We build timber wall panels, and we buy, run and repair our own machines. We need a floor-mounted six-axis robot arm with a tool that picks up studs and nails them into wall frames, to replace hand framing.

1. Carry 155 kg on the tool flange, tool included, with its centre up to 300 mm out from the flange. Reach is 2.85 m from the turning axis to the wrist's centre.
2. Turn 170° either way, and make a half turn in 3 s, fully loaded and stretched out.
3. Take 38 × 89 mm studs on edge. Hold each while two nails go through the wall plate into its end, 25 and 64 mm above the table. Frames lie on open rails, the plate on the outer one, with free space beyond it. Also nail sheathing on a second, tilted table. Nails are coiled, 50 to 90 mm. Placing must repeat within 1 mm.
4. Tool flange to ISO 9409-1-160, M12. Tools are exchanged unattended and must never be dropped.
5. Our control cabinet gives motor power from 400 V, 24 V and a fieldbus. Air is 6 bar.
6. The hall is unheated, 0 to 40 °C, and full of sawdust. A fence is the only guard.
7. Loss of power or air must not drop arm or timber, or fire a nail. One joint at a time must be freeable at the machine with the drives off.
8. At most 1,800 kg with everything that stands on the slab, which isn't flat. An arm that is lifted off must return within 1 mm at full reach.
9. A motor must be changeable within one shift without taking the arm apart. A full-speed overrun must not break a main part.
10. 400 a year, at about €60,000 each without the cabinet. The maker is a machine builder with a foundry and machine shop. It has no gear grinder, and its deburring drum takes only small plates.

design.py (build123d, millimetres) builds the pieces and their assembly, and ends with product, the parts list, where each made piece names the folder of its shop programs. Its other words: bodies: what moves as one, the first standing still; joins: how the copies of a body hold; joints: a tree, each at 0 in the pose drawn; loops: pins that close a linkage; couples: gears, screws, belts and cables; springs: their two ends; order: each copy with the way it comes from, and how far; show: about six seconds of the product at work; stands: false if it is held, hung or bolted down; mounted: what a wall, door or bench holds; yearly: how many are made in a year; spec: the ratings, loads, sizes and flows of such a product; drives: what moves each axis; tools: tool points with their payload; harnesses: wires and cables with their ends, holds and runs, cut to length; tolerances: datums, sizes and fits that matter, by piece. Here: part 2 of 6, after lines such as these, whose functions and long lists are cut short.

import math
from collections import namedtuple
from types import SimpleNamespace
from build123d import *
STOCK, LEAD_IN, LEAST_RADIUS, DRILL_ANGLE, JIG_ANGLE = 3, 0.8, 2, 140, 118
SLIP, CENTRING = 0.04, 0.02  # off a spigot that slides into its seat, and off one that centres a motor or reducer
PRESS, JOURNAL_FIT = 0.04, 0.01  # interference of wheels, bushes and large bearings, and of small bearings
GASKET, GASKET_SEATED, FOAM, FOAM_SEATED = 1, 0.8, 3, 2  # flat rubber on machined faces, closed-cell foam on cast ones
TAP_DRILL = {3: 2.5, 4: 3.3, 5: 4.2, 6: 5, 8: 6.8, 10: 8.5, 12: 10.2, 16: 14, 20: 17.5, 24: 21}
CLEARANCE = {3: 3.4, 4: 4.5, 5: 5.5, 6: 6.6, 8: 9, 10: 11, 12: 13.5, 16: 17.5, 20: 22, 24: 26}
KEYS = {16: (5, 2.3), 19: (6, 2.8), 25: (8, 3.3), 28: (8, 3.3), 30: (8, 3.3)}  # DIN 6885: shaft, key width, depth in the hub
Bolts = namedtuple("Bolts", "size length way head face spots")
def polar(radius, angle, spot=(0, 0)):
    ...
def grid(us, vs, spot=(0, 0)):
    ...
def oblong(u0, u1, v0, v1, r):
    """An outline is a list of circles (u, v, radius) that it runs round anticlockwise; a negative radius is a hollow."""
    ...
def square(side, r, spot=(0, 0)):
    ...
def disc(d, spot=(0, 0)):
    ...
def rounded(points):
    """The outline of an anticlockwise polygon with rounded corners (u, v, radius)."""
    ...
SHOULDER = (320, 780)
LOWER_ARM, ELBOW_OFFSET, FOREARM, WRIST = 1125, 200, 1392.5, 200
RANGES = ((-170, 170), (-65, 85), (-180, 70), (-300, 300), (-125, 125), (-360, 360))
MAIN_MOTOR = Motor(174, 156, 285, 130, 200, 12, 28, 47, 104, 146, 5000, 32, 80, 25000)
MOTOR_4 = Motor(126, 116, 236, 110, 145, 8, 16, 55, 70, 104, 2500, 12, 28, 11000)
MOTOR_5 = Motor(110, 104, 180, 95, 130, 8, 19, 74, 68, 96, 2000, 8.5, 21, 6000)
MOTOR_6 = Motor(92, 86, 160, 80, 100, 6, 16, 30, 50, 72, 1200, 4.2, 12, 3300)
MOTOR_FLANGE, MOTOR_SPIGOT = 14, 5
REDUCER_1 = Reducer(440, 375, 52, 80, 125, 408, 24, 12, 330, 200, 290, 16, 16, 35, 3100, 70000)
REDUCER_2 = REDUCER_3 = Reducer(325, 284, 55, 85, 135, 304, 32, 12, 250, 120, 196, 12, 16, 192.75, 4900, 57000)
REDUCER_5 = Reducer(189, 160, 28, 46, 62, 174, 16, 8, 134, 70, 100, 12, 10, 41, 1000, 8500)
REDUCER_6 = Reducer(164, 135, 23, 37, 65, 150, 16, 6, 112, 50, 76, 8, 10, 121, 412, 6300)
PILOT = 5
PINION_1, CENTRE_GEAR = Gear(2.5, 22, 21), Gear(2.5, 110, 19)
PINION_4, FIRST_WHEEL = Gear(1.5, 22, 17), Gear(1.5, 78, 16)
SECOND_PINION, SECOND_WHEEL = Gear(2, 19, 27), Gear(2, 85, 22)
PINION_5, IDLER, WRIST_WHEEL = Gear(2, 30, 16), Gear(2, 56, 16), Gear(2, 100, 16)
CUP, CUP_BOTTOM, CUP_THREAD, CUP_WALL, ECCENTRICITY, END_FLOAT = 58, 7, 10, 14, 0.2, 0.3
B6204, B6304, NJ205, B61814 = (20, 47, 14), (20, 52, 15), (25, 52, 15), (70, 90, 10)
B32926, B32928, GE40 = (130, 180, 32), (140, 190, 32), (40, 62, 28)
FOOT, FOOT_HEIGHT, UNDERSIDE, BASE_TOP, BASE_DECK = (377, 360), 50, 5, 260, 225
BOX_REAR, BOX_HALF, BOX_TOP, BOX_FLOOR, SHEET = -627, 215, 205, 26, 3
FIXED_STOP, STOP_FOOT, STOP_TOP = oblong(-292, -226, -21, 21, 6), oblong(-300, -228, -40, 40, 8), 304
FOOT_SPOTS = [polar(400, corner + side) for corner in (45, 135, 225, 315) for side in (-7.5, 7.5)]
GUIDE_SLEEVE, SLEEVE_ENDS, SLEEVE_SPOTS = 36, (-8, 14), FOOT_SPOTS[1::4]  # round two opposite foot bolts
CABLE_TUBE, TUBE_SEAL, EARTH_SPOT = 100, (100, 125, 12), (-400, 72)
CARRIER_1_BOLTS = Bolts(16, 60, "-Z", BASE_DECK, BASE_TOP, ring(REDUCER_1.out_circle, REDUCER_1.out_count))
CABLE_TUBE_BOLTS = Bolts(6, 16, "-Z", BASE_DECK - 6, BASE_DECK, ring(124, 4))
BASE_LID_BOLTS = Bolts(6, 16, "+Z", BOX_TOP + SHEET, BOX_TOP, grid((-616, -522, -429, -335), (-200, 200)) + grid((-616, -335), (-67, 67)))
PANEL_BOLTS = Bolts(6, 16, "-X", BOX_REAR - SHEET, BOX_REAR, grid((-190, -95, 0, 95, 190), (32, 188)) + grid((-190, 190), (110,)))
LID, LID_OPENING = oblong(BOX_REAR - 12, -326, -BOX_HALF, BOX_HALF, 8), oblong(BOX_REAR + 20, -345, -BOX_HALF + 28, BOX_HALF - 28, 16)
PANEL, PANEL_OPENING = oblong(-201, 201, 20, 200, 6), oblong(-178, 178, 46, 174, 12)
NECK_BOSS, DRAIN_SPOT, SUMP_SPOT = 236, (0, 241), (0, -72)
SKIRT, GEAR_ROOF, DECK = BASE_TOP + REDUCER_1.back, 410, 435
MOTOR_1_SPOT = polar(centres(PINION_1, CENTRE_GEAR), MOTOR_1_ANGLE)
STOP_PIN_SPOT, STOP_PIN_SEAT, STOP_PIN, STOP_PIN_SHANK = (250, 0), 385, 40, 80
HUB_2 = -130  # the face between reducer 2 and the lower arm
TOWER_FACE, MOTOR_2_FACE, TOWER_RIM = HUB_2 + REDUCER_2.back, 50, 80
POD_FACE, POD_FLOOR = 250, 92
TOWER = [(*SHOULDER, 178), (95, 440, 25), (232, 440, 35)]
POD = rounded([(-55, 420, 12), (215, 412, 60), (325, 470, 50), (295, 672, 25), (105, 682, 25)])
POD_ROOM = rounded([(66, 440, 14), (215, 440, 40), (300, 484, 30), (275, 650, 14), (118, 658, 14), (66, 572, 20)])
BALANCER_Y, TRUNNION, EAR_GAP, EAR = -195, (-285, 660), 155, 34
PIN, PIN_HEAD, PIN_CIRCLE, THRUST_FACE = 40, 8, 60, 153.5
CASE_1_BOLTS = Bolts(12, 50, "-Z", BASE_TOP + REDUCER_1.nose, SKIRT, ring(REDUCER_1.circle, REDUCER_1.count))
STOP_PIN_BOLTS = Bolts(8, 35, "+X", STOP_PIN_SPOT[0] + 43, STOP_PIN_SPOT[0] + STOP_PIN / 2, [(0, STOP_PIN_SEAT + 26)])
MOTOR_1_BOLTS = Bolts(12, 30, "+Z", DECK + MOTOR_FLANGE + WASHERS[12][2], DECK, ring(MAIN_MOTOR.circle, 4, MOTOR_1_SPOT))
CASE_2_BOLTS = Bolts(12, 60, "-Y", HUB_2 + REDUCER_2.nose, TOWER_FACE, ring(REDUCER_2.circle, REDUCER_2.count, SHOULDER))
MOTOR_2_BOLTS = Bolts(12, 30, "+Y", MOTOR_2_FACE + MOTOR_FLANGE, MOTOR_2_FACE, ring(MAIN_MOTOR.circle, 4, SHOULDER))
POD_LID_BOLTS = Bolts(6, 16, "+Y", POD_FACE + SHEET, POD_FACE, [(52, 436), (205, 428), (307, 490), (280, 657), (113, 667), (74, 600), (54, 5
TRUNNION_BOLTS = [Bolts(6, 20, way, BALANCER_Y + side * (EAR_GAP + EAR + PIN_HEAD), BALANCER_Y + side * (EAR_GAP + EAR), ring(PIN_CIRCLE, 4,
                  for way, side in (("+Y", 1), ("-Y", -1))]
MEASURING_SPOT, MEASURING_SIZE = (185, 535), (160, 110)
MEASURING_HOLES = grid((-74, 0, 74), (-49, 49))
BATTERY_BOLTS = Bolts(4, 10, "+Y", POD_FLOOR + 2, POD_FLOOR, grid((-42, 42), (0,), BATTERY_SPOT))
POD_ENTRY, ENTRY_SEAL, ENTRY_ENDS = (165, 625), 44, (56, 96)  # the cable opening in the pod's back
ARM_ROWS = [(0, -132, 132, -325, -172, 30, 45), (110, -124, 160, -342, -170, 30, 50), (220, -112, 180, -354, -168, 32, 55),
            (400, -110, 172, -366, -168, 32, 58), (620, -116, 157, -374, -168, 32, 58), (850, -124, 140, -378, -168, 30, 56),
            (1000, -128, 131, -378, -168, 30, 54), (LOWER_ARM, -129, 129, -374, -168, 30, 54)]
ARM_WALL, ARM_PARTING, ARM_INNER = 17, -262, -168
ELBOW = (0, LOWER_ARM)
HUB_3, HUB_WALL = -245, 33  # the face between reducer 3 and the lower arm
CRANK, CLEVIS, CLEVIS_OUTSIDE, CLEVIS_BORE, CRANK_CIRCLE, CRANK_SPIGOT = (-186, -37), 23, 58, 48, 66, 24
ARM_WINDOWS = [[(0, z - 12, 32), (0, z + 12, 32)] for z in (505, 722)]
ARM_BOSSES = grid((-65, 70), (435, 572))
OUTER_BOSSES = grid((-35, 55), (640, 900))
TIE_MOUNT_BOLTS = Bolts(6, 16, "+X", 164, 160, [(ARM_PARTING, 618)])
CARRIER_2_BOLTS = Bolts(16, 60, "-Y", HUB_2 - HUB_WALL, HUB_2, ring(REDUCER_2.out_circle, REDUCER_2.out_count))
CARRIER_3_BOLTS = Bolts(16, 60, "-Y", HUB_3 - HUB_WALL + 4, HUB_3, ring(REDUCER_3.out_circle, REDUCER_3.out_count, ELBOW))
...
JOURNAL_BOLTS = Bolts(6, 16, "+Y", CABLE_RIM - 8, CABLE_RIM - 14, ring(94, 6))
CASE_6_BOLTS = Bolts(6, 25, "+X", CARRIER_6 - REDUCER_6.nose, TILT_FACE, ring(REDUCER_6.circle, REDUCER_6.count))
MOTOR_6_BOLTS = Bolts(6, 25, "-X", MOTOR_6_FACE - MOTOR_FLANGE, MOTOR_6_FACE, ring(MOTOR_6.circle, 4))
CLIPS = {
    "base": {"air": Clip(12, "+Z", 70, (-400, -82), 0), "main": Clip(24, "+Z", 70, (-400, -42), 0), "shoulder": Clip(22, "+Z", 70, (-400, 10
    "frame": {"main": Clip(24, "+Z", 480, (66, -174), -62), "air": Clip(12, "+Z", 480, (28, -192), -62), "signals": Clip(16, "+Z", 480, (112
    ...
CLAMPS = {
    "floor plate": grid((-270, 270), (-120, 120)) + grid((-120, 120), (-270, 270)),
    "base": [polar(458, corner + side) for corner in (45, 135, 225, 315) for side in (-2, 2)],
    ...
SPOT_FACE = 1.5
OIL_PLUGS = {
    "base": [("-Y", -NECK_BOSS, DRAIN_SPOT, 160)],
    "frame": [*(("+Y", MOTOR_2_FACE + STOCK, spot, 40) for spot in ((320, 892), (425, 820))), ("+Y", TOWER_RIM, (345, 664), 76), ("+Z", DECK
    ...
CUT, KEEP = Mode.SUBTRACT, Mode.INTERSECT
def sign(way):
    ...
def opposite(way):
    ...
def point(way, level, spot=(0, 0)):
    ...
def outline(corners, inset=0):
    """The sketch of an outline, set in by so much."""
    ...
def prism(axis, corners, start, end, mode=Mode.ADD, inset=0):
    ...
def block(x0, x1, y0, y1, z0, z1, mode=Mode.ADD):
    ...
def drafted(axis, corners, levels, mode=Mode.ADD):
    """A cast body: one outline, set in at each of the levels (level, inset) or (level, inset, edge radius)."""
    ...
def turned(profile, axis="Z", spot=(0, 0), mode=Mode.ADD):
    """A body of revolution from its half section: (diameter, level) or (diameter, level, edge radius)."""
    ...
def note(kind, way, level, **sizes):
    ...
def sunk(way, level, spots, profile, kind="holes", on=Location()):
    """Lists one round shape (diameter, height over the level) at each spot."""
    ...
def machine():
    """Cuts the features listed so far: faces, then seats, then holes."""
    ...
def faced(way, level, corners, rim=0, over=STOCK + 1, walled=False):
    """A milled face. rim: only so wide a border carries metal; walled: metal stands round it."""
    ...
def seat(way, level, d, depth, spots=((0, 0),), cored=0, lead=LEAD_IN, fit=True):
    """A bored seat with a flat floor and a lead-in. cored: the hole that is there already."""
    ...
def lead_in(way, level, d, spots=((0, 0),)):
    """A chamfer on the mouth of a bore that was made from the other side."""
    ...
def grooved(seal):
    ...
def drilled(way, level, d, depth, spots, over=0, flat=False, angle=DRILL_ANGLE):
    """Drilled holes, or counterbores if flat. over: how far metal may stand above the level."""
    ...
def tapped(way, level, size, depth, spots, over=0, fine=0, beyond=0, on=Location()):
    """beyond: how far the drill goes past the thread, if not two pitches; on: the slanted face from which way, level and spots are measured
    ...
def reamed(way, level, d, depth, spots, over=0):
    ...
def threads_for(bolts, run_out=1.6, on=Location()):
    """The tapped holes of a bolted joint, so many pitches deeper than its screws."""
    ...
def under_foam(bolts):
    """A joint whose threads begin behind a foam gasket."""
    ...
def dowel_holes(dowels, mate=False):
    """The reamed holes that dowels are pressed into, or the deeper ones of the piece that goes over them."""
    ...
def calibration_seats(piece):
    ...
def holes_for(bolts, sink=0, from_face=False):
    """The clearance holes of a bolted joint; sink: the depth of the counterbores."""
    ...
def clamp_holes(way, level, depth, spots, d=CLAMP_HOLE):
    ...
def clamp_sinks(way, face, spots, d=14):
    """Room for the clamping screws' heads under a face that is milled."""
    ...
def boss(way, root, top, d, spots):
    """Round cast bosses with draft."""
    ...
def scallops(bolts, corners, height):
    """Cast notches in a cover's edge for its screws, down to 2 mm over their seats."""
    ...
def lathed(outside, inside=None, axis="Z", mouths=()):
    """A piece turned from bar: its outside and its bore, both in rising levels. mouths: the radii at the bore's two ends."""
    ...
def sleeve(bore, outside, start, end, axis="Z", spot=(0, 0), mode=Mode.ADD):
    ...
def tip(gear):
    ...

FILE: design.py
def teeth(gear, start):
    """Cuts involute teeth of 20 degrees into a blank, with a tooth on +x."""
    note("hob", "+Z", start, gear=gear)
    pitch = gear.module * gear.teeth / 2
    base, root, top = pitch * math.cos(math.radians(20)), pitch - 1.25 * gear.module, pitch + gear.module + 0.1

    def half(radius):
        roll, at_pitch = math.acos(min(1, base / radius)), math.radians(20)
        return math.degrees((math.pi * gear.module / 2 - gear.thinned) / (2 * pitch) + math.tan(at_pitch) - at_pitch - math.tan(roll) + roll)

    foot = max(base, root)
    radii, rim = (foot, (2 * foot + top) / 3, top), []
    for k in range(gear.teeth):
        middle, following = k * 360 / gear.teeth, (k + 1) * 360 / gear.teeth
        rise, fall = [polar(r, middle - half(r)) for r in radii], [polar(r, middle + half(r)) for r in reversed(radii)]
        gap = [fall[-1], *([polar(root, middle + half(foot)), polar(root, following - half(foot))] if root < base else []), polar(foot, following - half(foot))]
        rim += [Edge.make_three_point_arc(*rise), Edge.make_line(rise[-1], fall[0]), Edge.make_three_point_arc(*fall)]
        rim += [Edge.make_line(a, b) for a, b in zip(gap, gap[1:])]
    gaps = Face(Wire.make_circle(top + 1), [Wire(rim)])
    extrude(Pos(0, 0, start) * gaps, gear.width, dir=(0, 0, 1), mode=CUT)


def keyway(bore, start, end):
    width, depth = KEYS[bore]
    note("broach", "+Z", start, end=end, width=width, to=bore / 2 + depth)
    block(0, bore / 2 + depth, -width / 2, width / 2, start, end, CUT)


def set_screw(motor):
    """The size, which is also the length, and the level of the set screw that keeps a keyed hub on a motor's shaft."""
    return 6 if motor.shaft > 16 else 5, shoulder(motor) + 9


def shoulder(motor):
    """Where a pinion stops on the motor's shaft."""
    return max(8, motor.reach - 39)


def key_outline(shaft, start, end):
    half = KEYS[shaft][0] / 2
    return [(0, start + half, half), (0, end - half, half)]


def clip_threads(link, depth=12):
    for clip in CLIPS[link].values():
        tapped(clip.way, clip.level, 6, depth, [clip.spot])


# ---------------------------------------------------------------- base

def soles(radius):
    return [[(*a, radius), (*b, radius)] for a, b in zip(FOOT_SPOTS[::2], FOOT_SPOTS[1::2])]


def base_body():
    with BuildPart() as body:
        turned([(0, UNDERSIDE), (664, UNDERSIDE), (640, 192, 24), (420, 238, 20), (404, BASE_TOP + STOCK), (0, BASE_TOP + STOCK)])
        drafted("Z", oblong(BOX_REAR + FOAM_SEATED, -150, -BOX_HALF, BOX_HALF, 14), [(UNDERSIDE, 0), (BOX_TOP - FOAM_SEATED + STOCK, 0)])
        drafted("Z", oblong(-18, 18, -NECK_BOSS, NECK_BOSS, 3), [(215, 0), (BASE_TOP - 3, 0, 2)])
        feet = [(FOOT[0], 190, 30), (*FOOT, 70), (195, FOOT[1], 30), (130, 290, 30)]
        half = feet + [(-x, y, r) for x, y, r in reversed(feet)]
        half = [(300, 130, 30), *half, (-300, 130, 30)]
        drafted("Z", rounded(half + [(x, -y, r) for x, y, r in reversed(half)]), [(UNDERSIDE, 0), (FOOT_HEIGHT + STOCK, 3, 8)])
        for sole in soles(34):
            drafted("Z", sole, [(-STOCK, 0.5), (UNDERSIDE + 1, 0)])
        with BuildPart(mode=Mode.PRIVATE) as rib:
            drafted("Y", rounded([(190, 150, 4), (316, 150, 4), (320, 206, 14), (190, 258, 4)]), [(-11, 1, 5), (0, 0), (11, 1, 5)])
        with PolarLocations(0, 12, start_angle=15):
            add(rib.part)
        drafted("Z", FIXED_STOP, [(190, -4), (STOP_TOP + STOCK, 0, 5)])
        drafted("Z", STOP_FOOT, [(190, -6), (STOP_TOP - 36, 0, 5)])
        for spot in FOOT_SPOTS[3:5]:
            drafted("Z", disc(70, spot), [(FOOT_HEIGHT + STOCK, 0), (BOX_TOP + 10, -1)], CUT)
    return body.part


def base_core():
    with BuildPart() as core:
        turned([(0, -60), (640, -60), (614, 180, 16), (404, BASE_DECK - STOCK, 10), (0, BASE_DECK - STOCK)])
        prism("Z", disc(CABLE_TUBE - 2 * STOCK), 200, BASE_TOP + 50)
        prism("Z", LID_OPENING, BOX_FLOOR, BOX_TOP + 50)
        prism("Z", oblong(BOX_REAR + 18, -318, -BOX_HALF + 12, BOX_HALF - 12, 30), UNDERSIDE + 12, BOX_TOP - 26)
        prism("X", oblong(-120, 120, BOX_FLOOR + 2, 165, 24), -360, -240)
        prism("X", PANEL_OPENING, BOX_REAR - 40, BOX_REAR + 40)
        prism("Z", oblong(-416, -384, -95, 90, 8), 0, CLIPS["base"]["main"].level, CUT)
    return core.part


def make_base():
    with BuildPart() as base:
        add(base_body())
        add(base_core(), mode=CUT)
        clamp_holes("+Z", FOOT_HEIGHT + 5, 62, CLAMPS["base"])
        for sole in soles(38):
            faced("-Z", 0, sole)
        seat("-Z", 0, GUIDE_SLEEVE, SLEEVE_ENDS[1] + 1, SLEEVE_SPOTS)
        faced("-Z", BASE_DECK, disc(330), rim=122, walled=True)
        faced("+Z", BASE_TOP, disc(420), rim=166)
        faced("+Z", BOX_TOP - FOAM_SEATED, oblong(BOX_REAR - 14, -324, -BOX_HALF - 14, BOX_HALF + 14, 12), rim=50, walled=True)
        seat("+Z", BASE_TOP, REDUCER_1.pilot, PILOT + 1, cored=CABLE_TUBE - 2 * STOCK)
        seat("+Z", BASE_TOP - PILOT - 1, CABLE_TUBE + 0.5, 30, cored=CABLE_TUBE - 2 * STOCK, fit=False)
        faced("+Z", STOP_TOP, [(u, v, r + 3) for u, v, r in FIXED_STOP])
        seat("+Z", FOOT_HEIGHT + STOCK + 1, 46, STOCK + 1, FOOT_SPOTS, lead=0, fit=False)
        drilled("+Z", FOOT_HEIGHT, CLEARANCE[24], FOOT_HEIGHT + 4, FOOT_SPOTS)
        holes_for(CARRIER_1_BOLTS, from_face=True)
        for bolts in (CABLE_TUBE_BOLTS, under_foam(BASE_LID_BOLTS), under_foam(PANEL_BOLTS)):
            threads_for(bolts)
        seat("+Z", BASE_TOP - PILOT - 1, 17, 21, [SUMP_SPOT], lead=0, fit=False)
        faced("+Z", DRAIN_SPOT[1] - 13, oblong(-32, 32, -NECK_BOSS - 21, SPOT_FACE - NECK_BOSS, 10.5), rim=STOCK, over=30, walled=True)
        oil_holes("base", spot_faced=False)
        calibration_seats("base")
        clip_threads("base")
        tapped("+Z", CLIPS["base"]["main"].level, 6, 12, [EARTH_SPOT])
        grooved("Base seal")
        grooved("Cable tube seal")
        machine()
    return base.part


# ---------------------------------------------------------------- turning frame

def frame_body():
    outer, inner = BALANCER_Y - EAR_GAP - EAR, BALANCER_Y + EAR_GAP + EAR
    with BuildPart() as yoke:
        drafted("Y", [(*TRUNNION, 54), (-232, 410, 30), (-100, 410, 30)], [(outer - STOCK, 4, 6), (inner + STOCK, 0, 6)])
        prism("X", rounded([(outer - 20, 560, 20), (outer - 20, 360, 5), (-150, 360, 5), (-270, 415, 120)]), -400, 0, CUT)
    with BuildPart() as body:
        turned([(0, SKIRT - STOCK), (444, SKIRT - STOCK), (444, 372, 4), (432, 380, 4), (432, DECK - 3, 14), (0, DECK - 3)])
        drafted("Y", TOWER, [(TOWER_FACE - STOCK, 2, 6), (0, 0), (TOWER_RIM, 3, 14)])
        drafted("Y", [(*SHOULDER, 146), (188, 694, 14), (440, 694, 14)], [(MOTOR_2_FACE + STOCK, 3, 5), (TOWER_RIM + 1, 0)], CUT)
        drafted("Y", rounded([(314, 648, 10), (328, 528, 8), (423, 648, 10)]), [(20, 4), (TOWER_RIM + 1, 0)], CUT)
        drafted("Y", POD, [(0, -2), (POD_FACE - GASKET_SEATED + STOCK, 1, 5)])
        rear, front = (angle + end + side * OVERRUN for angle, end, side in zip(SHOULDER_BUFFER.angles, RANGES[1], (-1, 1)))
        drafted("Y", rounded([(165, 405, 10), (262, 405, 20), *stop_face(front, SHOULDER_BUFFER.length / 2, (27, -25), SHOULDER), (385, 606, 30), (235, 596, 30)]), [(STOP_2_FACE, 0.5, 2), (0, 0)])
        drafted("Y", rounded([(102, 745, 30), (130, 650, 8), (152, 650, 8), *stop_face(rear, -SHOULDER_BUFFER.length / 2, (-25, 27), SHOULDER)]), [(STOP_2_FACE, 0.5, 2), (0, 0)])
        add(yoke.part)
        drafted("Z", square(190, 26, MOTOR_1_SPOT), [(392, 8, 10), (DECK + STOCK, 0)])
        drafted("Z", [(*STOP_PIN_SPOT, 40), (190, 0, 56)], [(STOP_PIN_SEAT - STOCK, 1), (447, 0)])
        boss("+X", STOP_PIN_BOLTS.face, STOP_PIN_BOLTS.head, 22, STOP_PIN_BOLTS.spots)
        drafted("Z", [(26, -190, 20), (136, -138, 22)], [(400, -2, 6), (CLIPS["frame"]["main"].level, 0, 4)])
        drafted("Y", oblong(CLIPS["frame"]["pod"].level, 150, 622, 658, 6), [(-30, 0, 4), (78, 0, 4)])
        drafted("Y", rounded([(245, 920, 5), (400, 920, 5), (385, 1000, 10), (260, 1000, 10)]), [(LIFTING_PAD[0], 1, 4), (0, 0), (LIFTING_PAD[1], 1, 4)])
    return body.part


def frame_cores():
    with BuildPart() as gear_room:
        turned([(0, SKIRT - 60), (REDUCER_1.body - 2 * STOCK, SKIRT - 60), (REDUCER_1.body - 2 * STOCK, 383), (342, 383), (320, GEAR_ROOF, 6),
                (106, GEAR_ROOF), (106, DECK + 40), (0, DECK + 40)])
        prism("X", rounded([(-150, 402, 12), (-26, 402, 12), (-26, 492, 12), (-75, 492, 12), (-150, 448, 12)]), -240, -138)
    with BuildPart() as cradle:
        prism("X", [(BALANCER_Y, 622, EAR_GAP), (BALANCER_Y + EAR_GAP - 5, 735, 5), (BALANCER_Y - EAR_GAP + 5, 735, 5)], -370, -60)
        for side in (1, -1):
            drafted("Y", disc(64, TRUNNION), [(BALANCER_Y + side * (EAR_GAP + 5), -9), (BALANCER_Y + side * (THRUST_FACE - STOCK), 0)], CUT)  # thrust pads, sloped to lead the balancer in
    with BuildPart() as niche:
        prism("Z", oblong(-190, 40, 48, 236, 14), DECK + STOCK, 600)
        prism("Z", oblong(-70, 40, -20, 100, 6), DECK + STOCK, 600)
    with BuildPart() as shoulder:
        turned([(0, -110), (REDUCER_2.body - 2 * STOCK, -110), (REDUCER_2.body - 2 * STOCK, 3), (251, 3), (232, 20, 6), (0, 20)], "Y", SHOULDER)
    with BuildPart() as pod:
        prism("Y", POD_ROOM, POD_FLOOR, POD_FACE + 50)
        prism("Y", rounded([(54, 438, 10), (215, 436, 40), (312, 478, 40), (284, 660, 14), (112, 670, 14), (54, 572, 20)]), POD_FLOOR + 4, POD_FACE - 24)
        prism("X", disc(44, POD_ENTRY), 45, 135)
    with BuildPart() as pocket:
        prism("X", oblong(-102, -58, 452, 508, 8), 250, 570)
        prism("Y", rounded([(198, 448, 10), (262, 448, 10), (372, 582, 10), (246, 578, 10)]), -450, 66)
        prism("Y", rounded([(94, 448, 14), (230, 448, 14), (275, 570, 14), (175, 660, 20), (138, 660, 14)]), -24, 66)
        prism("Y", rounded([(200, 555, 14), (298, 555, 14), (294, 640, 14), (170, 668, 14)]), 22, 66)
        drafted("Z", disc(2 * STOP_PIN, STOP_PIN_SPOT), [(DECK, -2), (STOP_PIN_SEAT + STOP_PIN_SHANK + 21, 0, 16)], CUT)
    return [core.part for core in (gear_room, cradle, niche, shoulder, pod, pocket)]


def make_frame():
    with BuildPart() as frame:
        add(frame_body())
        add(frame_cores(), mode=CUT)
        clamp_holes("-Z", SKIRT - STOCK - 1, 36, CLAMPS["frame Z"], 20)
        clamp_holes("-Z", SKIRT + 32, 110, CLAMPS["frame Z"])
        for way, level, spots in (("+Y", 35, CLAMPS["frame Y"][:2]), ("+Y", 82, CLAMPS["frame Y"][2:3]), ("-Y", STOP_2_FACE, CLAMPS["frame Y"][2:3]),
                                  ("+Y", 0, CLAMPS["frame Y"][3:]), ("-Y", -390, CLAMPS["frame Y"][3:])):
            clamp_holes(way, level, 108, spots)
        faced("-Z", SKIRT, disc(450), rim=42)
        seat("-Z", SKIRT, REDUCER_1.body, REDUCER_1.length - REDUCER_1.back + 1, cored=REDUCER_1.body - 2 * STOCK)
        seat("-Z", GEAR_ROOF, TUBE_SEAL[1], TUBE_SEAL[2], cored=106)
        reamed("-Z", STOP_PIN_SEAT, STOP_PIN, STOP_PIN_SHANK, [STOP_PIN_SPOT], over=STOCK + 1)
        holes_for(STOP_PIN_BOLTS._replace(face=STOP_PIN_BOLTS.face - 1))
        faced("+Z", DECK, square(MAIN_MOTOR.flange + 4, 18, MOTOR_1_SPOT), walled=115)
        seat("+Z", DECK, MAIN_MOTOR.spigot, MOTOR_SPIGOT + 1, [MOTOR_1_SPOT])
        seat("+Z", DECK - MOTOR_SPIGOT - 1, 66, 44, [MOTOR_1_SPOT], lead=0, fit=False)
        for side in (1, -1):
            y0, y1 = sorted(BALANCER_Y + side * y for y in (THRUST_FACE - 22, THRUST_FACE))
            faced("+Z", TRUNNION[1] - 38, oblong(TRUNNION[0] - 52, TRUNNION[0] + 52, y0, y1, 10.5), rim=STOCK, over=76, walled=96)
        faced("-Y", TOWER_FACE, disc(REDUCER_2.flange + 4, SHOULDER), rim=28, walled=80)
        seat("-Y", TOWER_FACE, REDUCER_2.body, REDUCER_2.length - REDUCER_2.back + 1, [SHOULDER], cored=REDUCER_2.body - 2 * STOCK)
        faced("+Y", MOTOR_2_FACE, square(MAIN_MOTOR.flange + 4, 18, SHOULDER), walled=115)
        seat("+Y", MOTOR_2_FACE, MAIN_MOTOR.spigot, MOTOR_SPIGOT + 1, [SHOULDER])
        seat("+Y", MOTOR_2_FACE - MOTOR_SPIGOT - 1, 60, 26, [SHOULDER], lead=0, fit=False)
        faced("+Y", POD_FACE - GASKET_SEATED, [(u, v, r + 3) for u, v, r in POD], rim=78)
        for bolts in TRUNNION_BOLTS:
            faced(bolts.way, bolts.face, disc(84, TRUNNION), walled=True)
            threads_for(bolts)
        reamed("-Y", TRUNNION_BOLTS[1].face, PIN, 2 * (EAR_GAP + EAR) + 1, [TRUNNION])
        drilled("-Y", LIFTING_PAD[0], ARM_LOCK + 1, LIFTING_PAD[1] - LIFTING_PAD[0] + 1, [buffer_point(*ARM_LOCK_POINT, SHOULDER)], over=1)
        for bolts in (CASE_1_BOLTS, MOTOR_1_BOLTS, CASE_2_BOLTS, MOTOR_2_BOLTS, BATTERY_BOLTS):
            threads_for(bolts)
        threads_for(POD_LID_BOLTS, run_out=3.5)
        tapped("+Y", POD_FLOOR, 3, 8, [(MEASURING_SPOT[0] + u, MEASURING_SPOT[1] + v) for u, v in MEASURING_HOLES])
        oil_holes("frame")
        calibration_seats("frame")
        clip_threads("frame")
        machine()
    return frame.part


# ---------------------------------------------------------------- lower arm

def arm_section(z, back, front, outer, inner, small, large, wall=0):
    lean, r = 5, 25
    half = [(-lean - large, outer, r), (-lean, outer + 0.8 * large, r), (0, ARM_PARTING, 60), (-lean, inner - small, r), (-lean - small, inner, r)]
    points = [(front + x, y, radius) for x, y, radius in half] + [(back - x, y, radius) for x, y, radius in reversed(half)]
    return Plane.XY.offset(z) * outline(rounded(points), wall)


def buffer_seats(buffer):
    """The lugs' faces, with z toward the stop that each block meets."""
    return [Pos(point("Y", buffer.level, buffer.spot)) * Rot(0, angle, 0) * Pos(-side * buffer.length / 2, 0, BUFFER_RADIUS) * Rot(0, side * 90, 0) for angle, side in zip(buffer.angles, (-1, 1))]


def buffer_bolts(buffer):
    return Bolts(6, 20, "+Z", BUFFER_FOOT, 0, grid((0,), (-buffer.height / 4, buffer.height / 4)))


def lower_arm_body():
    with BuildPart() as body:
        loft([arm_section(*row) for row in ARM_ROWS])
        turned([(0, HUB_2 + STOCK), (276, HUB_2 + STOCK), (282, ARM_PARTING + 4), (278, -305, 20), (236, -330, 10), (0, -330)], "Y")
        turned([(0, HUB_3 - 3), (304, HUB_3 - 3, 4), (308, ELBOW_RECESS), (444, ELBOW_RECESS, 10), (470, -160), (0, -160)], "Y", ELBOW, CUT)
        turned([(0, HUB_3 + STOCK), (268, HUB_3 + STOCK), (272, ARM_PARTING + 4), (268, -290, 6), (0, -290)], "Y", ELBOW)
        drafted("Y", [(*CRANK, 44), (-70, -14, 62)], [(BALANCER_Y - CLEVIS_OUTSIDE - STOCK, 0, 4), (BALANCER_Y + CLEVIS_OUTSIDE, 2, 5)])
        drafted("Y", rounded(CROWN), [(HUB_2 - 10, 0), (CROWN_FACE + STOCK, 0)])
        drafted("Y", rounded([*CROWN[1:4], (-10, 80, 10), (70, 80, 10)]), [(-205, -4), (HUB_2 - 4, -2, 2)])
        for angle, side in zip(ELBOW_BUFFER.angles, (1, -1)):
            near, far = sorted(side * ELBOW_BUFFER.length * share for share in (0.5, 1.4))
            drafted("Y", rounded(stop_face(angle, near, (38, -22), ELBOW) + stop_face(angle, far, (-22, 38), ELBOW)), [(ELBOW_RECESS - 5, 0), (ELBOW_BUFFER.level + ELBOW_BUFFER.height / 2, 0, 2)])
        boss("+Y", ARM_INNER - 5, ARM_INNER + 9, 28, ARM_BOSSES)
        boss("-Y", -366, -386, 28, OUTER_BOSSES)
        boss("+X", 148, TIE_MOUNT_BOLTS.face, 44, TIE_MOUNT_BOLTS.spots)
    return body.part


def lower_arm_cores():
    with BuildPart() as room:
        loft([arm_section(*row, ARM_WALL) for row in ARM_ROWS])
        block(-200, 200, -500, 0, -10, 30, CUT)
        turned([(0, -280), (300, -280), (344, -264), (460, -264), (520, -160), (0, -160)], "Y", ELBOW, CUT)
        turned([(0, HUB_2 - HUB_WALL - 2), (246, HUB_2 - HUB_WALL - 2, 3), (251, -460), (0, -460)], "Y")
        turned([(0, HUB_3 - HUB_WALL), (234, HUB_3 - HUB_WALL, 3), (240, -460), (0, -460)], "Y", ELBOW)
        for window in ARM_WINDOWS:
            prism("Y", window, ARM_INNER - 30, ARM_INNER + 100)
        for window, clip in zip(ARM_WINDOWS, CLIPS["lower arm"].values()):
            prism("Y", window, -372, clip.level, CUT, 12)
    with BuildPart() as top_scoop:
        prism("X", rounded([(-400, 1000, 2), (-328, 1045, 90), (-292, 1118, 30), (-292, 1150, 2), (-400, 1150, 2)]), -150, 150)
    with BuildPart() as bottom_scoop:
        prism("X", rounded([(-400, -160, 2), (-264, -160, 2), (-264, -85, 40), (-330, 30, 150), (-352, 135, 2), (-400, 135, 2)]), -150, 185)
    with BuildPart() as clevis:
        prism("Y", oblong(-270, -90, -110, 60, 10), BALANCER_Y - CLEVIS, BALANCER_Y + CLEVIS)
        prism("Y", disc(284), -300, -100, CUT)
    return [core.part for core in (room, top_scoop, bottom_scoop, clevis)]


def make_lower_arm():
    with BuildPart() as arm:
        add(lower_arm_body())
        for core in lower_arm_cores():
            add(core, mode=CUT)
        for face, spots in ((HUB_2, CLAMPS["lower arm"][:4]), (HUB_3, CLAMPS["lower arm"][4:])):
            clamp_sinks("+Y", face, spots, 20)
            clamp_holes("+Y", face + 5, 45, spots)
        faced("+Y", CROWN_FACE, [(*buffer_point(CROWN_ANGLE, side * 68, -2), 40) for side in (-1, 1)], walled=True)
        faced("+Y", HUB_2, disc(284), walled=80)
        faced("+Y", HUB_3, disc(280, ELBOW), walled=75)
        seat("+Y", HUB_2, REDUCER_2.pilot, PILOT + 1)
        seat("+Y", HUB_3, REDUCER_3.pilot, PILOT + 1, [ELBOW])
        holes_for(CARRIER_2_BOLTS, sink=6, from_face=True)
        holes_for(CARRIER_3_BOLTS, sink=6, from_face=True)
        faced("-Y", CRANK_BOLTS.face, disc(84, CRANK), walled=90)
        reamed("-Y", CRANK_BOLTS.face, CLEVIS_BORE, 2 * CLEVIS_OUTSIDE + 1, [CRANK])
        for buffer in BUFFERS.values():
            for lug in buffer_seats(buffer):
                threads_for(buffer_bolts(buffer), on=lug)
        for bolts in (CRANK_BOLTS, TIE_MOUNT_BOLTS):
            threads_for(bolts)
        tapped("+Y", ARM_INNER + 9, 12, 16, ARM_BOSSES)
        tapped("-Y", -386, 12, 16, OUTER_BOSSES)
        reamed("+Y", CROWN_FACE, ARM_LOCK, 38, [buffer_point(*ARM_LOCK_POINT)])
        tapped("+Y", CROWN_FACE - 38, 16, 25, [buffer_point(*ARM_LOCK_POINT)])
        calibration_seats("lower arm")
        clip_threads("lower arm")
        machine()
    return arm.part


# ---------------------------------------------------------------- balancer shell

def shell_body():
    with BuildPart() as body:
        turned([(0, SHELL_REAR), (SHELL, SHELL_REAR), (SHELL, SHELL_FRONT - 170), (SHELL - SHELL_TAPER, SHELL_FRONT - 4, 23), (150, SHELL_FRONT - 2), (144, SHELL_FRONT + STOCK), (0, SHELL_FRONT + STOCK)], "X")
        drafted("X", SHELL_FLANGE, [(SHELL_REAR - STOCK, 0), (SHELL_REAR + 30, 1)])
        for way in ("+Y", "-Y"):
            boss(way, sign(way) * 120, sign(way) * (SHELL_BOSS + STOCK), 90, [(0, 0)])
    return body.part

def shell_core():
    steps = [(SPRINGS[name][0] + 3, SPRING_SEAT + SPRING_SHIFTS[name] - back) for name in list(SPRINGS)[1:] for back in (SPRING_STEP, 0)]
    with BuildPart() as core:
        turned([(0, SHELL_REAR - 70), (SHELL_BORE, SHELL_REAR - 70), (SHELL_BORE, SPRING_SEAT - SPRING_STEP, 3), *steps, (GUIDE - 2 * STOCK, SPRING_SEAT + SPRING_STEP),
                (GUIDE - 2 * STOCK, SHELL_FRONT + 60), (0, SHELL_FRONT + 60)], "X")
    return core.part


def make_balancer_shell():
    with BuildPart() as shell:
        add(shell_body())
        add(shell_core(), mode=CUT)
        clamp_sinks("-X", SHELL_REAR, CLAMPS["shell"])
        clamp_holes("-X", SHELL_REAR - 5, 40, CLAMPS["shell"])
        faced("-X", SHELL_REAR, square(302, 70), rim=60)
        faced("+X", SHELL_FRONT, disc(156), rim=48)
        seat("+X", SHELL_FRONT, GUIDE, SHELL_FRONT - SPRING_SEAT + 1, cored=GUIDE - 2 * STOCK)
        for way in ("+Y", "-Y"):
            faced(way, sign(way) * SHELL_BOSS, disc(96))
        reamed("+Y", SHELL_BOSS, PIN + 4, 2 * SHELL_BOSS + 1, [(0, 0)])
        threads_for(END_PLATE_BOLTS)
        threads_for(GUIDE_BOLTS, run_out=4)
        machine()
    return shell.part


# ---------------------------------------------------------------- arm housing

def housing_body():
    with BuildPart() as body:
        turned([(0, -190), (216, -190), (216, 110, 40), (232, 140, 20), (230, HOUSING_FRONT + STOCK, 6), (0, HOUSING_FRONT + STOCK)], "X", TUBE_AXIS)
        drafted("Y", [(0, 0, 140), (118, 190, 72), (-110, 190, 72)], [(-140, 34, 20), (-100, 0), (MOTOR_3_FACE + STOCK, 1, 8)])
        turned([(0, HOUSING_FACE - STOCK), (330, HOUSING_FACE - STOCK), (332, -108, 24), (280, -72), (0, -72)], "Y")
        drafted("Y", rounded([(-62, CHIN, 6), (128, CHIN, 16), (202, 60, 60), (202, 150, 8), (96, 150, 8), (96, -98, 12), (-62, -98, 6)]), [(-112, 0, 5), (44, 0, 5)])
        prism("X", oblong(-58, 80, -97, -62, 8), 60, 220, CUT)
        block(85, 144, -103, -60, -170, CHIN, CUT)
        prism("Y", rounded([(80, -70, 5), (130, -70, 5), (182, 56, 20), (182, 76, 8), (80, 76, 5)]), -56, 60, CUT)
        drafted("Y", STOP_3, [(STOP_3_FACE - STOCK, 0.5), (-90, 0)])
        drafted("X", GEAR_CASE, [(CASE_SPLIT - STOCK, 0), (MOTOR_4_FACE + STOCK, 2, 8)])
        drafted("Z", [(*POST_SPOTS[1], 22), (85, 140, 22), (120, 40, 46)], [(LEDGE - 34, 3, 8), (LEDGE, 0, 3)])
        drafted("Z", [(*POST_SPOTS[3], 22), (-150, 70, 40)], [(LEDGE - 30, 3, 8), (LEDGE, 0, 3)])
        boss("+Z", 200, LEDGE, 40, [POST_SPOTS[0], POST_SPOTS[2]])
        drafted("Z", oblong(-10, 90, -24, 24, 10), [(290, -3), (CLIPS["housing"]["top"].level, 0, 2)])
        boss("-Z", 85, CLIPS["housing"]["rear"].level, 24, [CLIPS["housing"]["rear"].spot])
    return body.part


def housing_cores():
    with BuildPart() as room:
        prism("X", GEAR_CASE, CASE_SPLIT - 60, CASE_FLOOR, inset=CASE_RIM)
        turned([(0, -230), (198, -230), (198, REAR_BEARING), (B32926[1] - 2 * STOCK, REAR_BEARING), (B32926[1] - 2 * STOCK, -151), (164, -151), (164, -130), (184, -115), (184, 120), (172, 140),
                (172, FRONT_BEARING + STOCK), (B32928[1] - 2 * STOCK, FRONT_BEARING + STOCK), (B32928[1] - 2 * STOCK, 270), (0, 270)], "X", TUBE_AXIS)
        prism("X", rounded([(-88, 126, 14), (-40, 126, 8), (-60, 232, 8), (-116, 218, 20), (-116, 170, 20)]), -112, 140)
        prism("X", oblong(-90, 20, 96, 150, 12), 104, 140)
    with BuildPart() as elbow:
        turned([(0, -220), (REDUCER_3.body - 2 * STOCK, -220), (REDUCER_3.body - 2 * STOCK, -112), (251, -112), (222, -95, 6), (0, -95)], "Y")
    return [room.part, elbow.part]


def make_arm_housing():
    with BuildPart() as housing:
        add(housing_body())
        add(housing_cores(), mode=CUT)
        for way, face, sink, depth in (("-Y", HOUSING_FACE, 15, 111), ("-X", CASE_SPLIT, 16, 72)):
            clamp_sinks(way, face, CLAMPS["housing " + way[1]], sink)
            clamp_holes(way, face - 5, depth, CLAMPS["housing " + way[1]])
        clamp_holes("+Y", 45, 104, CLAMPS["housing Y"][-1:])
        faced("-Y", STOP_3_FACE, [(*buffer_point(*end, 3), 25) for end in STOP_3_ENDS], rim=26, walled=True)
        faced("-Y", HOUSING_FACE, disc(336), rim=35, walled=50)
        seat("-Y", HOUSING_FACE, REDUCER_3.body, REDUCER_3.length - REDUCER_3.back + 1, cored=REDUCER_3.body - 2 * STOCK)
        faced("+Y", MOTOR_3_FACE, square(MAIN_MOTOR.flange + 2, 18), walled=115)
        seat("+Y", MOTOR_3_FACE, MAIN_MOTOR.spigot, MOTOR_SPIGOT + 1)
        seat("+Y", MOTOR_3_FACE - MOTOR_SPIGOT - 1, 60, 26, lead=0, fit=False)
        faced("-X", CASE_SPLIT, [(u, v, r + 2) for u, v, r in GEAR_CASE], rim=CASE_RIM + 4)
        seat("-X", REAR_BEARING, B32926[1] - PRESS, B32926[2], [TUBE_AXIS], cored=B32926[1] - 2 * STOCK)
        layshaft_seats("+X", CASE_FLOOR)
        faced("+X", HOUSING_FRONT, disc(236, TUBE_AXIS), rim=28)
        seat("+X", HOUSING_FRONT, B32928[1] - PRESS, HOUSING_FRONT - FRONT_BEARING, [TUBE_AXIS], cored=B32928[1] - 2 * STOCK)
        faced("+X", MOTOR_4_FACE, square(MOTOR_4.flange + 4, 14, MOTOR_4_SPOT), walled=True)
        seat("+X", MOTOR_4_FACE, MOTOR_4.spigot, MOTOR_SPIGOT + 1, [MOTOR_4_SPOT])
        seat("-X", CASE_FLOOR, 42, 30, [MOTOR_4_SPOT], lead=0, fit=False)
        dowel_holes(COVER_DOWELS)
        for bolts in (CASE_3_BOLTS, MOTOR_3_BOLTS, MOTOR_4_BOLTS, GEAR_COVER_BOLTS, BRACKET_BOLTS, CABLE_ARM_BOLTS):
            threads_for(bolts)
        tapped("+Z", LEDGE, 10, 18, POST_SPOTS)
        oil_holes("housing")
        calibration_seats("housing")
        clip_threads("housing")
        machine()
    return housing.part


def layshaft_seats(out, level):
    """The second shaft's bearing seat, whose floor touches the outer ring only, and the eccentric cup's seat with its countersink and its scale."""
    way, mouth = opposite(out), CUP_MOUTHS[out]
    bearing_floor, cup_floor, outside = (mouth + sign(out) * depth for depth in (B6304[2], CUP_BACK, CUP_NUT))
    seat(way, level, B6304[1], abs(bearing_floor - level), [SECOND_SHAFT])
    seat(way, bearing_floor, B6304[1] - 7, 1.5, [SECOND_SHAFT], lead=0, fit=False)
    seat(way, level, CUP, abs(cup_floor - level), [CUP_SPOT])
    drilled(way, cup_floor, CLEARANCE[CUP_THREAD], CUP_WALL + 2, [CUP_SPOT])
    drilled(out, outside, BALL_WASHER[1], 0, [CUP_SPOT], over=2, angle=JIG_ANGLE)
    drilled(out, outside, 2, 0, [polar(15, CUP_TURN + mark, CUP_SPOT) for mark in range(-45, 46, 15)], over=2, angle=JIG_ANGLE)


def oil_holes(piece, spot_faced=True):
    for way, level, spot, depth in OIL_PLUGS[piece]:
        flat = level - sign(way) * SPOT_FACE
        if spot_faced:
            drilled(way, flat, 24, 0, [spot], over=SPOT_FACE + 2, flat=True)
        drilled(way, flat, 10 if 30 < depth < 120 else 14.5, depth, [spot])
        tapped(way, flat, 16, 17, [spot], fine=1.5)


def gear_cover_body():
    with BuildPart() as body:
        drafted("X", GEAR_CASE, [(CASE_SPLIT + STOCK, 0), (CASE_SPLIT - 30, 1), (COVER_ROOF - 10, 12, 12)])
        boss("-X", COVER_ROOF, COVER_BACK, 126, [TUBE_AXIS])
        boss("-X", COVER_ROOF, CUP_MOUTHS["-X"] - CUP_NUT - 1, 76, [SECOND_SHAFT, THIRD_SHAFT])
        for bolts in (GEAR_COVER_BOLTS, JACKING):
            scallops(bolts, GEAR_CASE, 34)
    return body.part


def gear_cover_core():
    with BuildPart() as core:
        drafted("X", GEAR_CASE, [(CASE_SPLIT + 30, CASE_RIM + 1), (CASE_SPLIT + STOCK, CASE_RIM), (COVER_ROOF, CASE_RIM + 1.5, 3)])
        for spot, d, depth in ((SECOND_SHAFT, *B6304[1:]), (CUP_SPOT, CUP, CUP_BACK)):
            drafted("X", disc(d, spot), [(COVER_ROOF, STOCK), (COVER_ROOF - depth + STOCK, STOCK + 1, 3)])
    return core.part


def make_gear_cover():
    with BuildPart() as cover:
        add(gear_cover_body())
        add(gear_cover_core(), mode=CUT)
        faced("+X", CASE_SPLIT, [(u, v, r + 2) for u, v, r in GEAR_CASE], rim=CASE_RIM + 5)
        layshaft_seats("-X", COVER_ROOF)
        seat("+X", COVER_ROOF, REAR_SEAL[1], REAR_SEAL[2], [TUBE_AXIS])
        seat("+X", COVER_ROOF - REAR_SEAL[2], REAR_SEAL[0] + 4, 12.5, [TUBE_AXIS], lead=0, fit=False)
        dowel_holes(COVER_DOWELS, mate=True)
        holes_for(GEAR_COVER_BOLTS, sink=3)
        tapped("+X", CASE_SPLIT, JACKING.size, 30, JACKING.spots)
        oil_holes("gear cover")
        grooved("Gear cover seal")
        machine()
    return cover.part


# ---------------------------------------------------------------- forearm

TUBE_JOURNALS = [(TUBE_PILOT - SLIP, TUBE_END), (TUBE_PILOT - SLIP, THIRD_PLANE + 0.5), (127, THIRD_PLANE + 0.5), (B32926[0] + JOURNAL_FIT, THIRD_PLANE + 2), (B32926[0] + JOURNAL_FIT, -144), (132, -137), (132, 150), (B32928[0] + PRESS, 156),
                 (B32928[0] + PRESS, FRONT_BEARING + B32928[2], 1.5), (157, FRONT_BEARING + B32928[2]), (FRONT_SEAL[0], 195), (FRONT_SEAL[0], HOUSING_FRONT + 2)]


def tube_body():
    with BuildPart() as body:
        turned([(0, TUBE_END - 7), (138, TUBE_END - 1.5), (138, 145), (146, 152), (146, 186), (166, 190), (166, HOUSING_FRONT - 1), (186, HOUSING_FRONT),
                (186, 232, 6), (178, 240, 6), (174, 440, 200), (160, 510, 60), (160, TUBE_BOLTS.head - STOCK, 3), (FLANGE + 2 * STOCK, TUBE_BOLTS.head - 1.5),
                (FLANGE + 2 * STOCK, TUBE_FLANGE + 1.5), (0, TUBE_FLANGE + 8)], "X")
        drafted("Y", TUBE_WINDOW, [(-WINDOW_PAD, -3), (0, -12), (WINDOW_PAD, -3)])
        drafted("Y", [(*spot, 15) for spot in TUBE_PAD], [(-WINDOW_PAD + 1, 0, 2), (0, -6), (WINDOW_PAD - 1, 0, 2)])
    return body.part


def tube_core():
    with BuildPart() as core:
        turned([(0, TUBE_END - 70), (80, TUBE_END - 70), (80, -180), (104, -150), (104, 210), (146, 265), (146, 430), (132, 510), (132, TUBE_FLANGE + 70), (0, TUBE_FLANGE + 70)], "X")
        prism("Y", WINDOW_OPENING, -120, 120)
    return core.part


def skimmed(way, line):
    """A turned face of a casting: all is cut away that lies outside this line of (diameter, level) and toward the way."""
    note("skim", way, line[0][1], line=line)
    beyond = line[0][1] + sign(way) * (STOCK + 1)
    turned([(0, beyond), (0, line[0][1]), *line, (300, line[-1][1]), (300, beyond)], way[-1], mode=CUT)


def back_faced(way, level, inside):
    """The turned back of a cast flange, under its screw heads."""
    note("back", way, level, d=inside)
    sleeve(inside, 300, level, level + sign(way) * (STOCK + 1), way[-1], mode=CUT)


def recess(way, level, d, depth, cored):
    note("recess", way, level, d=d, depth=depth, cored=cored)
    sunk(way, level, [(0, 0)], [(0, -depth), (d, -depth), (d, -LEAD_IN), (d + 2 * LEAD_IN, 0), (0, 0)])


def make_tube_shaft():
    with BuildPart() as tube:
        add(tube_body())
        add(tube_core(), mode=CUT)
        skimmed("-X", [(123, TUBE_END), (TUBE_PILOT - SLIP, TUBE_END + 1), *TUBE_JOURNALS[1:]])
        skimmed("+X", [(FLANGE - 2, TUBE_FLANGE), (FLANGE, TUBE_FLANGE - 1), (FLANGE, TUBE_BOLTS.head - STOCK - 1)])
        threaded(130, 2, THIRD_PLANE + 0.5, REAR_BEARING + 4)
        recess("+X", TUBE_FLANGE, FLANGE_PILOT, PILOT + 1, 132)
        back_faced("-X", TUBE_BOLTS.head, 168)
        holes_for(TUBE_BOLTS, from_face=True)
        threads_for(TUBE_GEAR_BOLTS)
        dowel_holes(TUBE_GEAR_DOWELS)
        dowel_holes(TUBE_DOWELS)
        calibration_seats("tube")
        for way in ("+Y", "-Y"):
            tapped(way, sign(way) * (WINDOW_PAD - 1), 8, 10, TUBE_PAD)
        threads_for(WINDOW_BOLTS)
        threads_for(WINDOW_BOLTS._replace(way="-Y", head=-WINDOW_BOLTS.head, face=-WINDOW_PAD))
        machine()
    return tube.part


def extender_body():
    back, rough = TUBE_FLANGE - PILOT - STOCK, FLANGE + 2 * STOCK
    with BuildPart() as body:
        turned([(0, back - 8), (rough, back + PILOT), (rough, TUBE_FLANGE + 30, 10), (162, TUBE_FLANGE + 34, 14), (158, EXTENDER_BOLTS.head - 4, 4),
                (rough, EXTENDER_BOLTS.head - 1.2), (rough, WRIST_FLANGE + 1), (0, WRIST_FLANGE + 8.8)], "X")
    return body.part


def extender_core():
    with BuildPart() as core:
        prism("X", disc(134), TUBE_FLANGE - 70, WRIST_FLANGE + 70)
    return core.part


def make_extender():
    with BuildPart() as extender:
        add(extender_body())
        add(extender_core(), mode=CUT)
        pilot = FLANGE_PILOT - SLIP
        skimmed("-X", [(pilot - 2, TUBE_FLANGE - PILOT), (pilot, TUBE_FLANGE - PILOT + 1), (pilot, TUBE_FLANGE), (FLANGE - 2, TUBE_FLANGE), (FLANGE, TUBE_FLANGE + 1), (FLANGE, TUBE_FLANGE + 34)])
        skimmed("+X", [(FLANGE - 2, WRIST_FLANGE), (FLANGE, WRIST_FLANGE - 1), (FLANGE, WRIST_FLANGE - 22)])
        back_faced("-X", EXTENDER_BOLTS.head, 168)
        reamed("+X", WRIST_FLANGE, 8, 11, WRIST_DOWELS)
        dowel_holes(TUBE_DOWELS, mate=True)
        threads_for(TUBE_BOLTS)
        holes_for(EXTENDER_BOLTS, from_face=True)
        machine()
    return extender.part


# ---------------------------------------------------------------- wrist

def fork_sections(wall=0):
    return [Plane.YZ.offset(x) * outline(oblong(-w, w, -h, h, r), wall) for x, w, h, r in FORK_ROWS]


def fork_throat(wall=0):
    """The room between the cheeks in which the tilt housing swings."""
    prism("Y", rounded([(-290, -160, 2), (200, -160, 2), (200, 160, 2), (-290, 160, 2), (-166, 30, 40), (-166, -30, 40)]), -FORK_GAP - wall, FORK_GAP + wall, CUT, -wall)


def fork_body():
    with BuildPart() as body:
        loft(fork_sections())
        turned([(0, FORK_BACK - STOCK), (FLANGE, FORK_BACK - STOCK), (FLANGE + 6, FORK_BACK + 32, 6), (0, FORK_BACK + 32)], "X")
        drafted("Z", oblong(-330, -250, -52, 52, 10), [(90, -2), (116, 0, 3)])
        fork_throat()
        drafted("Y", GEAR_CHEEK, [(GEAR_RIM - STOCK, 0), (GEAR_FLOOR + 4, 1, 4), (-FORK_GAP, 38)])
        drafted("Y", CABLE_CHEEK, [(FORK_GAP, 1, 6), (CABLE_RIM + STOCK, 0)])
    return body.part


def fork_cores():
    with BuildPart() as room:
        loft(fork_sections(12))
        block(-500, 0, -FORK_GAP + STOCK, 200, -200, 200, KEEP)
        block(-250, 0, -200, 200, -200, 200, CUT)
        prism("X", disc(134), FORK_BACK - 60, FORK_BACK + 40)
        prism("Y", [(-398, -44, 29), (-253, -44, 29), (-210, 0, 29), (-253, 44, 29), (-398, 44, 29)], -FORK_GAP + STOCK, CABLE_RIM + 50)
        prism("Y", disc(20, CLIPS["fork"]["inside"].spot), -FORK_GAP, CLIPS["fork"]["inside"].level, CUT)
        prism("Y", [(0, 0, 58), (-250, 0, 50)], JOURNAL_BOLTS.face + STOCK, CABLE_RIM + 50)
        prism("Y", disc(76 - 2 * STOCK), FORK_GAP - 10, CABLE_RIM)
    with BuildPart() as gear_room:
        prism("Y", GEAR_CHEEK, GEAR_RIM - 50, GEAR_FLOOR - STOCK, inset=25)
        prism("Y", disc(REDUCER_5.body - 2 * STOCK), GEAR_RIM, 10 - FORK_GAP)
        prism("Y", disc(MOTOR_5.spigot - 2 * STOCK, MOTOR_5_SPOT), GEAR_RIM, 10 - FORK_GAP)
    return [room.part, gear_room.part]


def make_wrist_fork():
    with BuildPart() as fork:
        add(fork_body())
        add(fork_cores(), mode=CUT)
        clamp_sinks("-Y", GEAR_RIM, CLAMPS["fork Y"])
        clamp_holes("-Y", GEAR_RIM - 5, 50, CLAMPS["fork Y"])
        faced("-Y", GEAR_RIM, [(u, v, r + 2) for u, v, r in GEAR_CHEEK], rim=29)
        faced("-Y", GEAR_FLOOR, disc(REDUCER_5.flange + 5), walled=25)
        seat("-Y", GEAR_FLOOR, REDUCER_5.body, 23, cored=REDUCER_5.body - 2 * STOCK)
        for spot in IDLER_SPOTS:
            faced("-Y", GEAR_FLOOR, disc(36, spot), walled=25)
        seat("-Y", GEAR_FLOOR, B6204[0], 15, IDLER_SPOTS)
        seat("-Y", GEAR_FLOOR - STOCK, MOTOR_5.spigot, 29, [MOTOR_5_SPOT], cored=MOTOR_5.spigot - 2 * STOCK, lead=0)
        faced("+Y", CABLE_RIM - GASKET_SEATED, [(u, v, r + 2) for u, v, r in CABLE_CHEEK], rim=44)
        faced("+Y", -FORK_GAP, square(MOTOR_5.flange + 1, 12, MOTOR_5_SPOT), walled=115)
        lead_in("+Y", -FORK_GAP, MOTOR_5.spigot, [MOTOR_5_SPOT])
        faced("+Y", JOURNAL_BOLTS.face, disc(112), walled=20)
        seat("+Y", JOURNAL_BOLTS.face, 76, 19, cored=76 - 2 * STOCK)
        for way in ("-Y", "+Y"):
            faced(way, -sign(way), oblong(FORK_BACK - 22, FORK_BACK, -120, 120, 10.5), rim=STOCK, over=108, walled=True)
        reamed("-X", FORK_BACK, 8, 10, WRIST_DOWELS)
        threads_for(EXTENDER_BOLTS._replace(head=EXTENDER_BOLTS.head - FOREARM, face=FORK_BACK))
        for bolts in (CASE_5_BOLTS, MOTOR_5_BOLTS, WRIST_COVER_BOLTS, CABLE_COVER_BOLTS, JOURNAL_BOLTS, LOOP_GUIDE_BOLTS):
            threads_for(bolts)
        calibration_seats("fork")
        clip_threads("fork")
        clip_threads("fork top")
        machine()
    return fork.part


def wrist_cover_body():
    with BuildPart() as body:
        drafted("Y", GEAR_CHEEK, [(GEAR_RIM + STOCK, 0), (GEAR_RIM - 26, 1, 14), (GEAR_COVER + 6, 22, 20), (GEAR_COVER, 42)])
        turned([(0, GEAR_COVER + 6), (124, GEAR_COVER + 6, 3), (136, GEAR_COVER - 1), (0, GEAR_COVER - 1)], "Y", mode=CUT)
        boss("-Y", GEAR_COVER + 4, GEAR_COVER - 2.2, 80, IDLER_SPOTS[:1])
        boss("-Y", GEAR_COVER + 4, GEAR_COVER - 2.2, 70, IDLER_SPOTS[1:])
        scallops(WRIST_COVER_BOLTS, GEAR_CHEEK, 34)
    return body.part


def wrist_cover_core():
    with BuildPart() as core:
        drafted("Y", GEAR_CHEEK, [(GEAR_RIM - 15, 11), (GEAR_RIM - 22, 12), (GEAR_PLANE - 19, 27)])
        for spot in WRIST_COVER_BOLTS.spots:
            prism("Y", disc(34, spot), GEAR_COVER, GEAR_RIM, CUT)
        drafted("Y", GEAR_CHEEK, [(GEAR_RIM + 30, 26), (GEAR_RIM + STOCK, 25), (GEAR_PLANE - 19, 28)])
        for spot in IDLER_SPOTS:
            prism("Y", disc(28, spot), GEAR_PLANE - 22, IDLER_STOP + STOCK, CUT)
    return core.part


def make_wrist_gear_cover():
    with BuildPart() as cover:
        add(wrist_cover_body())
        add(wrist_cover_core(), mode=CUT)
        faced("+Y", GEAR_RIM, [(u, v, r + 2) for u, v, r in GEAR_CHEEK], rim=30)
        for spot in IDLER_SPOTS:
            faced("+Y", IDLER_STOP, disc(36, spot), walled=40)
        seat("+Y", IDLER_STOP, B6204[0], 12, IDLER_SPOTS, lead=0.5)
        tapped("-Y", GEAR_COVER - 2.2, 6, 8, [hole for spot in IDLER_SPOTS for hole in grid((-20, 20), (0,), spot)])
        tapped("-Y", GEAR_COVER, 6, 7, grid((-100,), (-36, 36)))
        holes_for(WRIST_COVER_BOLTS, sink=3)
        oil_holes("wrist cover")
        grooved("Wrist cover seal")
        machine()
    return cover.part


def cable_cover_body():
    with BuildPart() as body:
        drafted("Y", CABLE_CHEEK, [(CABLE_RIM - STOCK, 0), (CABLE_RIM + 18, 1, 10), (CABLE_COVER + 2, 30, 10)])
        drafted("Y", [(*spot, 16) for spot in COVER_BOSSES], [(CABLE_COVER, 1), (CABLE_COVER + 3, 0)], CUT)
        boss("+Y", CABLE_COVER - 3, CABLE_COVER + 2, 20, COVER_BOSSES)
        scallops(CABLE_COVER_BOLTS, CABLE_CHEEK, 30)
    return body.part


def cable_cover_core():
    with BuildPart() as core:
        drafted("Y", CABLE_CHEEK, [(CABLE_RIM - 30, 21), (CABLE_RIM - STOCK, 20), (CABLE_RIM + 26, 21), (CABLE_COVER - 5, 33)])
        for large, small in zip(COVER_BOSSES, COVER_THREADS):
            drafted("Y", [(*large, 10), (*small, 8)], [(COVER_PAD, 0, 3), (CABLE_COVER, -2)], CUT)
    return core.part


def make_wrist_cable_cover():
    with BuildPart() as cover:
        add(cable_cover_body())
        add(cable_cover_core(), mode=CUT)
        faced("-Y", CABLE_RIM, [(u, v, r + 2) for u, v, r in CABLE_CHEEK], rim=25)
        holes_for(CABLE_COVER_BOLTS, sink=3)
        tapped("+Y", CABLE_COVER + 2, 10, 10, COVER_BOSSES)
        tapped("+Y", CABLE_COVER + 2, 6, 10, COVER_THREADS)
        machine()
    return cover.part


def tilt_body():
    with BuildPart() as body:
        drafted("Y", [(0, 0, 70), (70, -42, 24), (70, 42, 24)], [(-TILT_HALF - STOCK, 2, 4), (0, 0), (TILT_HALF + STOCK, 2, 4)])
        turned([(0, -20), (150, -20, 8), (162, 40, 60), (165, TILT_FACE + STOCK), (0, TILT_FACE + STOCK)], "X")
        drafted("Z", oblong(-160, 46, -58.5, 58.5, 48), [(-100, -0.5), (0, 0), (100, -0.5)], CUT)
    return body.part


def tilt_cores():
    with BuildPart() as motor_room:
        prism("X", square(MOTOR_6.flange + 10, 14), -110, MOTOR_6_FACE - STOCK)
        turned([(0, 40), (MOTOR_6.spigot - 2 * STOCK, 40), (MOTOR_6.spigot - 2 * STOCK, 82), (116, 82), (116, 87), (REDUCER_6.body - 2 * STOCK, 87),
                (REDUCER_6.body - 2 * STOCK, 160), (0, 160)], "X")
    return [motor_room.part]


def make_tilt_housing():
    with BuildPart() as tilt:
        add(tilt_body())
        add(tilt_cores(), mode=CUT)
        for way, level in (("+X", TILT_FACE + 5), ("-X", 35)):
            clamp_holes(way, level, 45, CLAMPS["tilt"], TAP_DRILL[REDUCER_6.screw])
        faced("+X", TILT_FACE, disc(170), rim=24)
        seat("+X", TILT_FACE, REDUCER_6.body, REDUCER_6.length - REDUCER_6.back + 1, cored=REDUCER_6.body - 2 * STOCK)
        seat("+X", 82, MOTOR_6.spigot, 26, cored=MOTOR_6.spigot - 2 * STOCK)
        faced("-X", MOTOR_6_FACE, square(MOTOR_6.flange + 2, 11), walled=115)
        lead_in("-X", MOTOR_6_FACE, MOTOR_6.spigot)
        for way in ("-Y", "+Y"):
            faced(way, sign(way) * TILT_HALF, oblong(-75, 120, -75, 75, 4))
        seat("-Y", -TILT_HALF, REDUCER_5.pilot, PILOT + 1)
        seat("+Y", TILT_HALF, B61814[1] - JOURNAL_FIT, B61814[2])
        seat("+Y", TILT_HALF - B61814[2], B61814[1] - 6, 24, lead=0, fit=False)
        for bolts in (CASE_6_BOLTS, CARRIER_5_BOLTS, MOTOR_6_BOLTS):
            threads_for(bolts)
        grooved("Tilt seal")
        oil_holes("tilt")
        calibration_seats("tilt")
        machine()
    return tilt.part


# ---------------------------------------------------------------- gears and shafts

WHEEL_BORES = {FIRST_WHEEL: 25, SECOND_WHEEL: 30, WRIST_WHEEL: 25}


def pinion(motor, gear, start, hub):
    end, bore = start + gear.width, motor.shaft
    with BuildPart() as part:
        lathed([(hub, shoulder(motor), 0.5), (hub, start), (tip(gear), start), (tip(gear), end)], [(bore, shoulder(motor), 0.5), (bore, end, 0.5)])
        keyway(bore, shoulder(motor), end)
        teeth(gear, start)
        size, level = set_screw(motor)
        tapped("+Y", hub / 2, size, (hub - bore) / 2 + 2, [(0, level)])
        machine()
    return part.part


def make_axis_1_pinion():
    return pinion(MAIN_MOTOR, PINION_1, 27, 44)


def make_axis_4_pinion():
    return pinion(MOTOR_4, PINION_4, MOTOR_4_FACE - FIRST_PLANE - 0.5, 27)


def make_axis_5_pinion():
    return pinion(MOTOR_5, PINION_5, -FORK_GAP - GEAR_PLANE, 34)


def wheel(gear):
    bore = WHEEL_BORES[gear]
    with BuildPart() as part:
        lathed([(tip(gear), 0), (tip(gear), gear.width)], [(bore, 0, 0.5), (bore, gear.width, 0.5)])
        keyway(bore, 0, gear.width)
        teeth(gear, 0)
    return part.part


def make_first_wheel():
    return wheel(FIRST_WHEEL)


def make_second_wheel():
    return wheel(SECOND_WHEEL)


def make_wrist_wheel():
    return wheel(WRIST_WHEEL)


KEY_LENGTHS, KEY_HEIGHT, KEY_SEAT = {25: 14, 30: 20}, 7, 4

def key_seat(shaft, start):
    faced("+X", shaft / 2 - KEY_SEAT, key_outline(shaft, start, start + KEY_LENGTHS[shaft]), over=KEY_SEAT + 0.5, walled=18)


def make_second_shaft():
    span, start, journal = CASE_FLOOR - COVER_ROOF, CASE_FLOOR - SECOND_PLANE - 2.5, B6204[0] + JOURNAL_FIT
    collar, end = CASE_FLOOR - FIRST_PLANE + FIRST_WHEEL.width, start + SECOND_PINION.width
    with BuildPart() as shaft:
        lathed([(journal, -B6204[2], 0.8), (journal, 0), (25 + PRESS, 0, 0.5), (25 + PRESS, collar), (32, collar), (32, start), (tip(SECOND_PINION), start),
                (tip(SECOND_PINION), end), (26, end), (26, span), (journal, span), (journal, span + B6204[2], 0.8)])
        teeth(SECOND_PINION, start)
        key_seat(25, CASE_FLOOR - FIRST_PLANE)
        machine()
    return shaft.part
